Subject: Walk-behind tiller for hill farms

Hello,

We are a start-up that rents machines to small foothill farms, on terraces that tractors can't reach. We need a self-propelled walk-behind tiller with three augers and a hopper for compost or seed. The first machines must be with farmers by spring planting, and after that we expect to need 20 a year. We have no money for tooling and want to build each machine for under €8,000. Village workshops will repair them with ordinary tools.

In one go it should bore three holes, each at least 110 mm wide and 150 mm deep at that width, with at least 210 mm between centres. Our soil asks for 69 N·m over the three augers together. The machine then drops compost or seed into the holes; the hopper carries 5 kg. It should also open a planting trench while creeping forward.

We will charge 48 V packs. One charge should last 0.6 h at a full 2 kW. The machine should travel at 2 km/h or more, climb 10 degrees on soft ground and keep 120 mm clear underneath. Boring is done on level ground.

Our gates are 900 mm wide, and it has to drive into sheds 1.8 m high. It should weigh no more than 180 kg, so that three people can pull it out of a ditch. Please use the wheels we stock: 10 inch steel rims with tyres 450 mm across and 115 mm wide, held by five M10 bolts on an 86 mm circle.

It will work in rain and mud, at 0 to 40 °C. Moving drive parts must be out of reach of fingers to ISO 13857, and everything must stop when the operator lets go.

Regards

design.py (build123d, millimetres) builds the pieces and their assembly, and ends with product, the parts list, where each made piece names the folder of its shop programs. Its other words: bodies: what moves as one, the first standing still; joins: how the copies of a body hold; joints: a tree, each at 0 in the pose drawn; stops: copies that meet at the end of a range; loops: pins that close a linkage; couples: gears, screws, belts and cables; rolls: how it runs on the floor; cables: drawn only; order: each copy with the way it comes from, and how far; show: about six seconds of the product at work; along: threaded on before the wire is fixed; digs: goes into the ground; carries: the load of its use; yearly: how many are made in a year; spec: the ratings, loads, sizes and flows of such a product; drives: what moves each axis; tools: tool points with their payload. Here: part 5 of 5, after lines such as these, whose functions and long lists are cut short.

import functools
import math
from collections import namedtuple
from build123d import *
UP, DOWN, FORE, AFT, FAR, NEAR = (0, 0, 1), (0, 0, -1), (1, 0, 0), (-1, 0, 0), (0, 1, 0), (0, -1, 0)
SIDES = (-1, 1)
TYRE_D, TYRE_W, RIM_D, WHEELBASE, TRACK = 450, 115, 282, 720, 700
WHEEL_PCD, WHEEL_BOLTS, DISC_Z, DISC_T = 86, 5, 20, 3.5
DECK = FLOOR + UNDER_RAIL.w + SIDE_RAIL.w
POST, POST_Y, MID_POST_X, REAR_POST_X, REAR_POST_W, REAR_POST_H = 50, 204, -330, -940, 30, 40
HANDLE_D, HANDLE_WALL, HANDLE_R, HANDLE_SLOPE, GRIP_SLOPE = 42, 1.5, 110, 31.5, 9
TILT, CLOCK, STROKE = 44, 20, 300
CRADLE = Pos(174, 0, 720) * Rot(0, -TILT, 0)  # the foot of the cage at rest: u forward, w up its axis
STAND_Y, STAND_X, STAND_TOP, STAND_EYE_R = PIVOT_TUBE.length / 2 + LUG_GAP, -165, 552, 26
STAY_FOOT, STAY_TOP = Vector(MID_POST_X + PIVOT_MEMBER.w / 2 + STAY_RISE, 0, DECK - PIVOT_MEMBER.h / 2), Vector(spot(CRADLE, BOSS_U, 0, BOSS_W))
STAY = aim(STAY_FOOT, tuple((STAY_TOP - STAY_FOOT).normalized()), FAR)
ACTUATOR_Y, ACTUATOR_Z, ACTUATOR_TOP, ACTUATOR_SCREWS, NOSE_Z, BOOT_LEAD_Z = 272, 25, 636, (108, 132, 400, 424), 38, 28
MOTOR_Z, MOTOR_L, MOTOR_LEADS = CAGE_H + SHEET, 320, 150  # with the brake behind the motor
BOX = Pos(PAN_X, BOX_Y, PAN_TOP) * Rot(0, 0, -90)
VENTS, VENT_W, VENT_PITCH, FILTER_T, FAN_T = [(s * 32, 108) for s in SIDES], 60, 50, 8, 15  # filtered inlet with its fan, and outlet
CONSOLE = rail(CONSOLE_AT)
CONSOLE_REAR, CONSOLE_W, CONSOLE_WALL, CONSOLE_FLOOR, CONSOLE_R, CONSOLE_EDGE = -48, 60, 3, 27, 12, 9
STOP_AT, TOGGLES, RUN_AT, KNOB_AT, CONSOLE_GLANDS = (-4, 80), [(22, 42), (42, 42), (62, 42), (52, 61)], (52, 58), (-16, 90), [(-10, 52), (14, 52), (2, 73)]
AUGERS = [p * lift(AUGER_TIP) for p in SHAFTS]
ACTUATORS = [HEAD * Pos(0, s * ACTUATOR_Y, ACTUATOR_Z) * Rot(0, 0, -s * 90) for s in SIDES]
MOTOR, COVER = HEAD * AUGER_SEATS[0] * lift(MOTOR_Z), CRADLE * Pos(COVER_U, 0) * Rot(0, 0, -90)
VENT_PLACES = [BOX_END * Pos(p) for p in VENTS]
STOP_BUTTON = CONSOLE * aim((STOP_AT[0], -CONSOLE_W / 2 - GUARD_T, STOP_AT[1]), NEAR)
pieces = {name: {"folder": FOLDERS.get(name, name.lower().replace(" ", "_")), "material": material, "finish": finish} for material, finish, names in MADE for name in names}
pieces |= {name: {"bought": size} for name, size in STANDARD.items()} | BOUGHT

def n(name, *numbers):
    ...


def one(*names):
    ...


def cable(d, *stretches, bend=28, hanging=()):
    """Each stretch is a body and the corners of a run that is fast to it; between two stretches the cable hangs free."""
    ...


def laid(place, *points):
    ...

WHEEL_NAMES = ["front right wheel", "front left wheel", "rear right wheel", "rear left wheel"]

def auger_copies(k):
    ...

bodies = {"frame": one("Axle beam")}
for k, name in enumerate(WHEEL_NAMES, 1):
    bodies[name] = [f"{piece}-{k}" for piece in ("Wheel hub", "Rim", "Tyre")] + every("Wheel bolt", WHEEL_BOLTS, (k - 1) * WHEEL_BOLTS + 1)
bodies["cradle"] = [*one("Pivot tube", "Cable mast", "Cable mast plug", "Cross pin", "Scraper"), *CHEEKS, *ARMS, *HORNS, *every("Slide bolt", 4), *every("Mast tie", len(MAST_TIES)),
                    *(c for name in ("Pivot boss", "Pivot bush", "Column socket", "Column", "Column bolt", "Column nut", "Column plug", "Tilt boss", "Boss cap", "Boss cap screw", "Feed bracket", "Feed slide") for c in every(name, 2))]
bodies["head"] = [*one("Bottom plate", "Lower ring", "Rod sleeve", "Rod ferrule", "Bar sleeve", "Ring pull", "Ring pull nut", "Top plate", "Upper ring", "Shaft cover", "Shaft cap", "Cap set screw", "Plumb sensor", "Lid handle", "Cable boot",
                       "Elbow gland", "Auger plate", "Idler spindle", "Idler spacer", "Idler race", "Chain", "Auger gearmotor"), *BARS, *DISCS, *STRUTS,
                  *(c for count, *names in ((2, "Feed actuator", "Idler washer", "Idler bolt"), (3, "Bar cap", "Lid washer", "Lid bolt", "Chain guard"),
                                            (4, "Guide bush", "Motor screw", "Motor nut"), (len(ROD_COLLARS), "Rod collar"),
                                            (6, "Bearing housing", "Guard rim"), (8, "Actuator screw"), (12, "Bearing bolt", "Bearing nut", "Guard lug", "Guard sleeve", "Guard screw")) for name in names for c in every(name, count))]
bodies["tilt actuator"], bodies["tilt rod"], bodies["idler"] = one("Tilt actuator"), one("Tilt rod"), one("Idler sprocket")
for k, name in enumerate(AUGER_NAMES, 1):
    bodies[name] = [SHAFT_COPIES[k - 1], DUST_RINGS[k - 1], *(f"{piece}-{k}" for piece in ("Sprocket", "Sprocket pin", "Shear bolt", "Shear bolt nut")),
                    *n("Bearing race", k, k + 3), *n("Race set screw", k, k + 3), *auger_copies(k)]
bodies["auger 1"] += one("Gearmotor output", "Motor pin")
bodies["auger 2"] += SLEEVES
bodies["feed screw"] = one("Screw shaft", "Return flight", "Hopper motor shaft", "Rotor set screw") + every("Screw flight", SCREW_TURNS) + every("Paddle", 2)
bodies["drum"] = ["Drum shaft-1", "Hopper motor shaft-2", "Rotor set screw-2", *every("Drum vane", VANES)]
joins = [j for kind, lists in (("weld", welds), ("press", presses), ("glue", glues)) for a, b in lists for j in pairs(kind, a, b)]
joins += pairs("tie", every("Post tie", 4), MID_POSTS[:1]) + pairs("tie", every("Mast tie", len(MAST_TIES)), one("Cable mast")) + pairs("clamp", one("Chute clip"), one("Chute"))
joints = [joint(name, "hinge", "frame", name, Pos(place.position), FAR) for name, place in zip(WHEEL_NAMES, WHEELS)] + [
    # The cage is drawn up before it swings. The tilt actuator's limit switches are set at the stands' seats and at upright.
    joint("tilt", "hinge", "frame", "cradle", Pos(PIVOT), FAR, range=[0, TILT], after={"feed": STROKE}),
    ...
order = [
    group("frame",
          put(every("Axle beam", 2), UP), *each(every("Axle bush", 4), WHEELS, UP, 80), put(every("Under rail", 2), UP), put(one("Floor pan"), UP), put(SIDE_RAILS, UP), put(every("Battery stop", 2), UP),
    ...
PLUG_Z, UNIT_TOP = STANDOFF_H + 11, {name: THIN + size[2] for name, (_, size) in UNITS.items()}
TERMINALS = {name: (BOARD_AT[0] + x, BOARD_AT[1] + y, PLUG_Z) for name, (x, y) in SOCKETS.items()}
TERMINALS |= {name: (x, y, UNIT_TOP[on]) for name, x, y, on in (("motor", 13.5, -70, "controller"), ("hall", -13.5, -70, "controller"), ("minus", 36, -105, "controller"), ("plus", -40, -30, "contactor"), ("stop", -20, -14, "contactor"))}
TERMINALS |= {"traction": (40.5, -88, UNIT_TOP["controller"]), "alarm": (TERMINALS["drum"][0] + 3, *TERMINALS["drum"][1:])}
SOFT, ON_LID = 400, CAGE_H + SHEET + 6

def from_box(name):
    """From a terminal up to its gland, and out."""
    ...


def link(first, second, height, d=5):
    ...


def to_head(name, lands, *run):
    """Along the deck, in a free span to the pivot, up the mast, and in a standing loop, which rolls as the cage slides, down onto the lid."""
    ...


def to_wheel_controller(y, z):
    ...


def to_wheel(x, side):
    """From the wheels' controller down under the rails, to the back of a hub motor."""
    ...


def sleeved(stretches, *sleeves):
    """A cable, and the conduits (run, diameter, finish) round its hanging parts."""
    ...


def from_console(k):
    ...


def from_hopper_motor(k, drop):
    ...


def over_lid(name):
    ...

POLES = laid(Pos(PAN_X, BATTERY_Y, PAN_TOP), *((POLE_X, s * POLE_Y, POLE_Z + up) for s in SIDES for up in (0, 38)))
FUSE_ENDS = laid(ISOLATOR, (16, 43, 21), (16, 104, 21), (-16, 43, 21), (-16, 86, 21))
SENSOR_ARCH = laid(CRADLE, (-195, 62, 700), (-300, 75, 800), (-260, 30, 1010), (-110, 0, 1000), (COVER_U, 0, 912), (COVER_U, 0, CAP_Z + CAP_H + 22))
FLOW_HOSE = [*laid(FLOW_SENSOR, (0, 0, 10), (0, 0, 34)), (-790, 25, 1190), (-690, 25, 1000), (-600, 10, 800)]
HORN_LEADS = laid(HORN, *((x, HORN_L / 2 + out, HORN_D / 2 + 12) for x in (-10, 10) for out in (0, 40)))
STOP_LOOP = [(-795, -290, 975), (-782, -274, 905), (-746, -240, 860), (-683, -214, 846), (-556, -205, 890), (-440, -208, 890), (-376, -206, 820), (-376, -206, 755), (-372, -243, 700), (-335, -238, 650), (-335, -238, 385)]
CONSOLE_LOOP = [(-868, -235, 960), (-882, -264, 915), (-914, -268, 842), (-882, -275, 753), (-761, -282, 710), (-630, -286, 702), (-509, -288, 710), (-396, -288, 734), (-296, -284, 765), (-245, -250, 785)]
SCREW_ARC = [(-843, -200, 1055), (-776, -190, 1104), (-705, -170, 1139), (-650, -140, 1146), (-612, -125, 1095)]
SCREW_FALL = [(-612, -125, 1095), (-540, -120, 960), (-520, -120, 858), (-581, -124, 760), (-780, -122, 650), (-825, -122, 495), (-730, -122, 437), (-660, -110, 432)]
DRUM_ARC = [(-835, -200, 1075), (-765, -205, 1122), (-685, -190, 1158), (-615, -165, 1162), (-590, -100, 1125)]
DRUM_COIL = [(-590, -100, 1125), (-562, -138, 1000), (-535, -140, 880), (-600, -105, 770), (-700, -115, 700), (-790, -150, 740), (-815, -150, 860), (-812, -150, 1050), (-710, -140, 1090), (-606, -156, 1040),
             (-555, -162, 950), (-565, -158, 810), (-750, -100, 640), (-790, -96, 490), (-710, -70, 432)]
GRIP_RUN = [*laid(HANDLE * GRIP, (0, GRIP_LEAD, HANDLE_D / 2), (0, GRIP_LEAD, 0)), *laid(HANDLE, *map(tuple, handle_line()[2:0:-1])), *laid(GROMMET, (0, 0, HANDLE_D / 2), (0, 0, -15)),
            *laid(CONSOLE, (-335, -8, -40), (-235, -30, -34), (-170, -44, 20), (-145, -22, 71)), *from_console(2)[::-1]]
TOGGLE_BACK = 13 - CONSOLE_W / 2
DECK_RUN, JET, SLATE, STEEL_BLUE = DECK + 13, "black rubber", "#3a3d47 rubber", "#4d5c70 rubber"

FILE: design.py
# 48 V rail: battery, 25 Ah -> isolator with 63 A fuse -> the contactor's live stud, in 10 mm2; minus returns to the controller's stud. The converter hangs on the live stud,
#   both controllers behind the contact, which a resistor bridges to charge their capacitors. The contactor stays closed all through the work.
# 24 V rail: converter, 10 A -> box fan, and control board, 10 A fuse -> run relay -> the five bridges. A 2 A fuse ahead of the relay feeds the stop circuit, the sensors and the horn.
# 5 V rail: the board's regulator, 0.5 A, ahead of the relay: processor and Hall encoders keep their count while the drives are cut.
# Auger motor, 33 A rated and 40 A peak: motor controller, by "motor" (three phases, 4 mm2 silicone) and "hall", which also feeds the brake's coil; the board sets its speed and direction.
# Hub motors, 4 A rated and 8 A peak each, with their Hall sensors and brake coils: the wheel controller, by one cable each. It is fed by "traction" (4 mm2) and gets joystick, enable and mode by "stick".
#   The two sides run at different speeds to steer, and the brakes close without power. The board sets the travel mode only with the cage drawn up;
#   otherwise, and so when parked with the tips just over the ground, the wheels creep at 2 A each, which cuts a trench and can't bend the auger shafts.
# Feed actuators: a bridge each on the board, by "left feed" and "right feed", which also bring back the encoders that keep them in step. Drawing out, each gets 1.5 A, 750 N, at most, which keeps the rear wheels down;
#   going down 0.5 A, 100 N over its idle 0.35 A, which with the cage's weight makes about 900 N of thrust; the front wheels would lift at 1020 N.
# Tilt actuator, 3 A peak: its bridge, by "tilt". Hopper motors, 2.1 A peak each: their bridges, by "screw" and "drum". The actuators lock themselves, so they have no brake coil.
# Plumb sensor: a board input, by "sensor". Toggles for feed, tilt, augers and hopper, the speed knob, and the joystick, whose push switch starts the work after a stop: by "console".
# Horn: fed from the third and fourth pin of the drum's plug by "alarm", and switched by the flow sensor when compost backs up in the chamber.
# Stop circuit, four cores of "stop": the live stud -> 3 A coil fuse -> the stop button's first contact -> the contactor's coil -> minus;
#   and 24 V -> its second contact -> the hold-to-run switch on the handle -> run relay and the controllers' enable inputs. Either switch stops every drive.
# The chain runs behind its fixed guard, and the hopper's screw under a bolted grid. The augers and their shafts are open; nothing turns unless the switch on the handle is held.
cables = [
    cable(8, ["frame", *POLES[:2], *FUSE_ENDS[1::-1]]),
    cable(8, ["frame", *FUSE_ENDS[2:], (-600, -60, 475), *over_lid("plus")]),
    cable(8, ["frame", *POLES[2:], *over_lid("minus")[1:]]),
    link((-40, -14, UNIT_TOP["contactor"]), (-30, -100, UNIT_TOP["controller"]), 78), link((-32, -30, UNIT_TOP["contactor"]), (16, -32, UNIT_TOP["converter"]), 76),
    link((30, -70, UNIT_TOP["controller"]), (44, -30, UNIT_TOP["converter"]), 76), link((10, -12, UNIT_TOP["converter"]), TERMINALS["supply"], 100), link(TERMINALS["controller"], (0, -100, UNIT_TOP["controller"]), 100),
    link((-47, -36, UNIT_TOP["contactor"]), (-14, -129, UNIT_TOP["fuse"]), 68, 2.5), link((-4, -129, UNIT_TOP["fuse"]), (-13, -20, UNIT_TOP["contactor"]), 68, 2.5),
    link((-13, -37, UNIT_TOP["contactor"]), (27, -105, UNIT_TOP["controller"]), 72, 2.5),
    link(TERMINALS["stop"], TERMINALS["grip"], 88, 2.5),
    cable(2.5, ["frame", *laid(VENT_PLACES[0], (0, -VENT_W / 2 + 1, -FAN_T), (0, -VENT_W / 2 + 1, -FAN_T - 30)), *laid(BOX, (20, -14, 79), (20, -14, UNIT_TOP["converter"]))], bend=8),
    cable(4, ["frame", *GRIP_RUN], bend=HANDLE_R),
    *(cable(2.5, ["frame", *laid(STOP_BUTTON, (0, y, -30), (0, y, -42)), *laid(CONSOLE, via), from_console(k)[0]], bend=8) for k, y, via in ((0, -4, (-32, 3, 48)), (2, 4, (-4, 8, 71)))),
    *(cable(2.5, ["frame", *laid(CONSOLE, (TOGGLES[1][0], TOGGLE_BACK, TOGGLES[1][1]), (TOGGLES[1][0], TOGGLE_BACK + 12, TOGGLES[1][1]), (x, y + way_in, z), (x, y, z))], bend=8)
      for (x, z), y, way_in in (*((TOGGLES[k], TOGGLE_BACK, 12) for k in (0, 2, 3)), (KNOB_AT, CONSOLE_W / 2 + CONSOLE_WALL - 20, -8), (RUN_AT, CONSOLE_W / 2 + CONSOLE_WALL - 24, -12))),
    cable(8, ["frame", *from_box("tilt"), (-420, 90, 350), (-385, 75, 385)], ["tilt actuator", *laid(STAY, (64, 56, 115), (64, 56, 160), (28, 56, 160))]),
    *(cable(d, *to_head(name, (-145 - x, 105), *laid(MOTOR, (x, -50, ON_LID - MOTOR_Z), (x, -50, MOTOR_LEADS - 50), (x, -41.5 - d / 2, MOTOR_LEADS))), bend=32) for name, x, d in (("motor", 7, 10), ("hall", -7, 8))),
    cable(8, *to_head("left feed", (-120, 125), *laid(ACTUATORS[1], (45, -115, ON_LID - ACTUATOR_Z + 12), (0, -80, ACTUATOR_TOP + 12), (0, -6, ACTUATOR_TOP + 12)))),
    cable(8, *to_head("right feed", (-150, -120), *laid(ACTUATORS[0], (50, 100, ON_LID - ACTUATOR_Z), (0, 75, ACTUATOR_TOP + BOOT_LEAD_Z), (0, 4, ACTUATOR_TOP + BOOT_LEAD_Z)))),
    *sleeved(to_head("sensor", (-135, -100), *laid(CRADLE, (-197, -75, ON_LID), (-195, 62, ON_LID)), *SENSOR_ARCH), (SENSOR_ARCH[1:], 16, JET)),
    *(cable(8, ["frame", *from_box(name), (MID_POST_X - 60, y, DECK + 6), (STAND_X - 30, y, DECK + 16), *to_wheel_controller(y, 45)]) for name, y in (("traction", 86), ("stick", 98))),
    *(cable(8, to_wheel(x, s)) for x in (0, -WHEELBASE) for s in SIDES),
    cable(6, ["frame", *from_box("alarm"), (-460, 40, 305), (-500, -20, 440), (-620, -70, 442), *HORN_LEADS[:1:-1]]),
    *sleeved([["frame", *FLOW_HOSE, (-620, -20, 600), (-705, -90, 470), *HORN_LEADS[1::-1]]], (FLOW_HOSE, 24, SLATE)),
    *sleeved([["frame", *from_console(0), (-838, -290, 1025), *STOP_LOOP, (-335, -238, DECK_RUN), (-400, -238, DECK_RUN), (-400, 59, DECK_RUN), *from_box("stop")[::-1]]], (STOP_LOOP, 18, STEEL_BLUE)),
    *sleeved([["frame", *laid(CONSOLE, (TOGGLES[1][0], TOGGLE_BACK + 3, TOGGLES[1][1]), (12, -4, 50)), *from_console(1), (-842, -208, 1035), (-858, -208, 990), *CONSOLE_LOOP, (-185, -243, 745), (-185, -212, 685), (-300, -POST_Y, 668), (-300, -POST_Y, DECK_RUN), (-300, -120, DECK_RUN), (-435, -100, DECK_RUN),
               (-435, 86, DECK_RUN), *from_box("console")[::-1]]], (CONSOLE_LOOP, 20, JET)),
    *sleeved([["frame", *from_hopper_motor(0, 78), (-1053, 100, 1212), (-900, -40, 1130), (-875, -170, 1030), *SCREW_ARC, *SCREW_FALL[1:], *over_lid("screw")]], (SCREW_ARC, 18, STEEL_BLUE), (SCREW_FALL[:4], 18, JET), (SCREW_FALL[3:], 12, JET)),
    *sleeved([["frame", *from_hopper_motor(1, 75), (-840, 100, 1150), (-860, -60, 1100), (-868, -170, 1055), *DRUM_ARC, *DRUM_COIL[1:], *over_lid("drum")]], (DRUM_ARC, 18, "#3b4a78 rubber"), (DRUM_COIL[:12], 18, JET), (DRUM_COIL[11:], 12, JET)),
]

product = {
    "name": "Three-auger tiller on a hand cart",
    "yearly": 20,
    "pieces": pieces,
    "bodies": bodies,
    "joins": joins,
    "joints": joints,
    "stops": [{"joint": "tilt", "at": 0, "between": one("Tilt boss", "Head stand")}],
    "loops": [{"between": ["tilt rod", "cradle"], "at": tuple(STAY_TOP), "axis": FAR}],
    "couples": [*({"follows": f"auger {k}", "drive": "auger 1", "between": n("Sprocket", k, 1), "belt": "Chain-1"} for k in (2, 3)),
                {"follows": "idler", "drive": "auger 1", "between": one("Idler sprocket", "Sprocket"), "belt": "Chain-1", "crossed": True}],
    "rolls": {"along": FORE, "wheels": [[name, f"Tyre-{k}"] for k, name in enumerate(WHEEL_NAMES, 1)]},
    "drives": [
        # The actuators have self-locking screws, not brakes that are switched
        {"joint": "tilt", "by": one("Tilt actuator", "Tilt rod"), "rated": 590, "peak": 710, "speed": 1.3, "brake": True},  # 4000 N, or 4800 N at 3 A, at the least 0.148 m a radian
        {"joint": "feed", "by": one("Feed actuator", "Feed slide"), "rated": 1500, "peak": 1500, "speed": 15, "brake": True},  # capped by the board
        *({"joint": name, "by": [f"Hub motor-{k}", f"Wheel hub-{k}"], "rated": 45, "peak": 90, "speed": 180, "brake": True} for k, name in enumerate(WHEEL_NAMES, 1)),
        {"joint": "auger 1", "by": one("Auger gearmotor", "Gearmotor output"), "rated": 80, "peak": 98, "speed": 900, "brake": True},  # 4.45 N m x 20 x 0.9 at 33 A, shared by three augers; peak held at 40 A
        *({"joint": name, "by": [f"Hopper motor-{k}", f"Hopper motor shaft-{k}"], "rated": 4, "peak": 8, "speed": 240} for k, name in ((1, "feed screw"), (2, "drum"))),
    ],
    "tools": [{"on": f"Auger plug-{k}", "at": tuple(place.position), "payload_kg": 3} for k, place in enumerate(AUGERS, 1)],  # soil on the flights
    "digs": [copy for k in (1, 2, 3) for copy in auger_copies(k)],
    "carries": [{"on": one("Hopper trough"), "newtons": 50}],
    "cables": cables,
    "order": order,
    "show": [
        {"move": {"feed": STROKE}, "seconds": 0.7},
        {"move": {"tilt": TILT}, "seconds": 1},
        {"move": {"feed": 0, "auger 1": 1080}, "seconds": 1.4, "steady": True},
        {"move": {"feed": STROKE, "auger 1": 1800}, "seconds": 0.9},
        {"move": {"roll": 1200}, "seconds": 1.1},
        {"move": {"feed screw": 720, "drum": 720}, "seconds": 0.6},
        {"move": {"tilt": 0}, "seconds": 0.8},
        {"move": {"feed": 0}, "seconds": 0.5},
    ],
    "spec": {
        "grams": 180000,
        "volts": 48, "watts": 2000, "run_hours": 0.6,
        "loads": [{"joint": "auger 1", "newton_metres": 69}],
        "mates": [["Wheel hub-1", f"PCD {WHEEL_PCD}"]],
    },
}
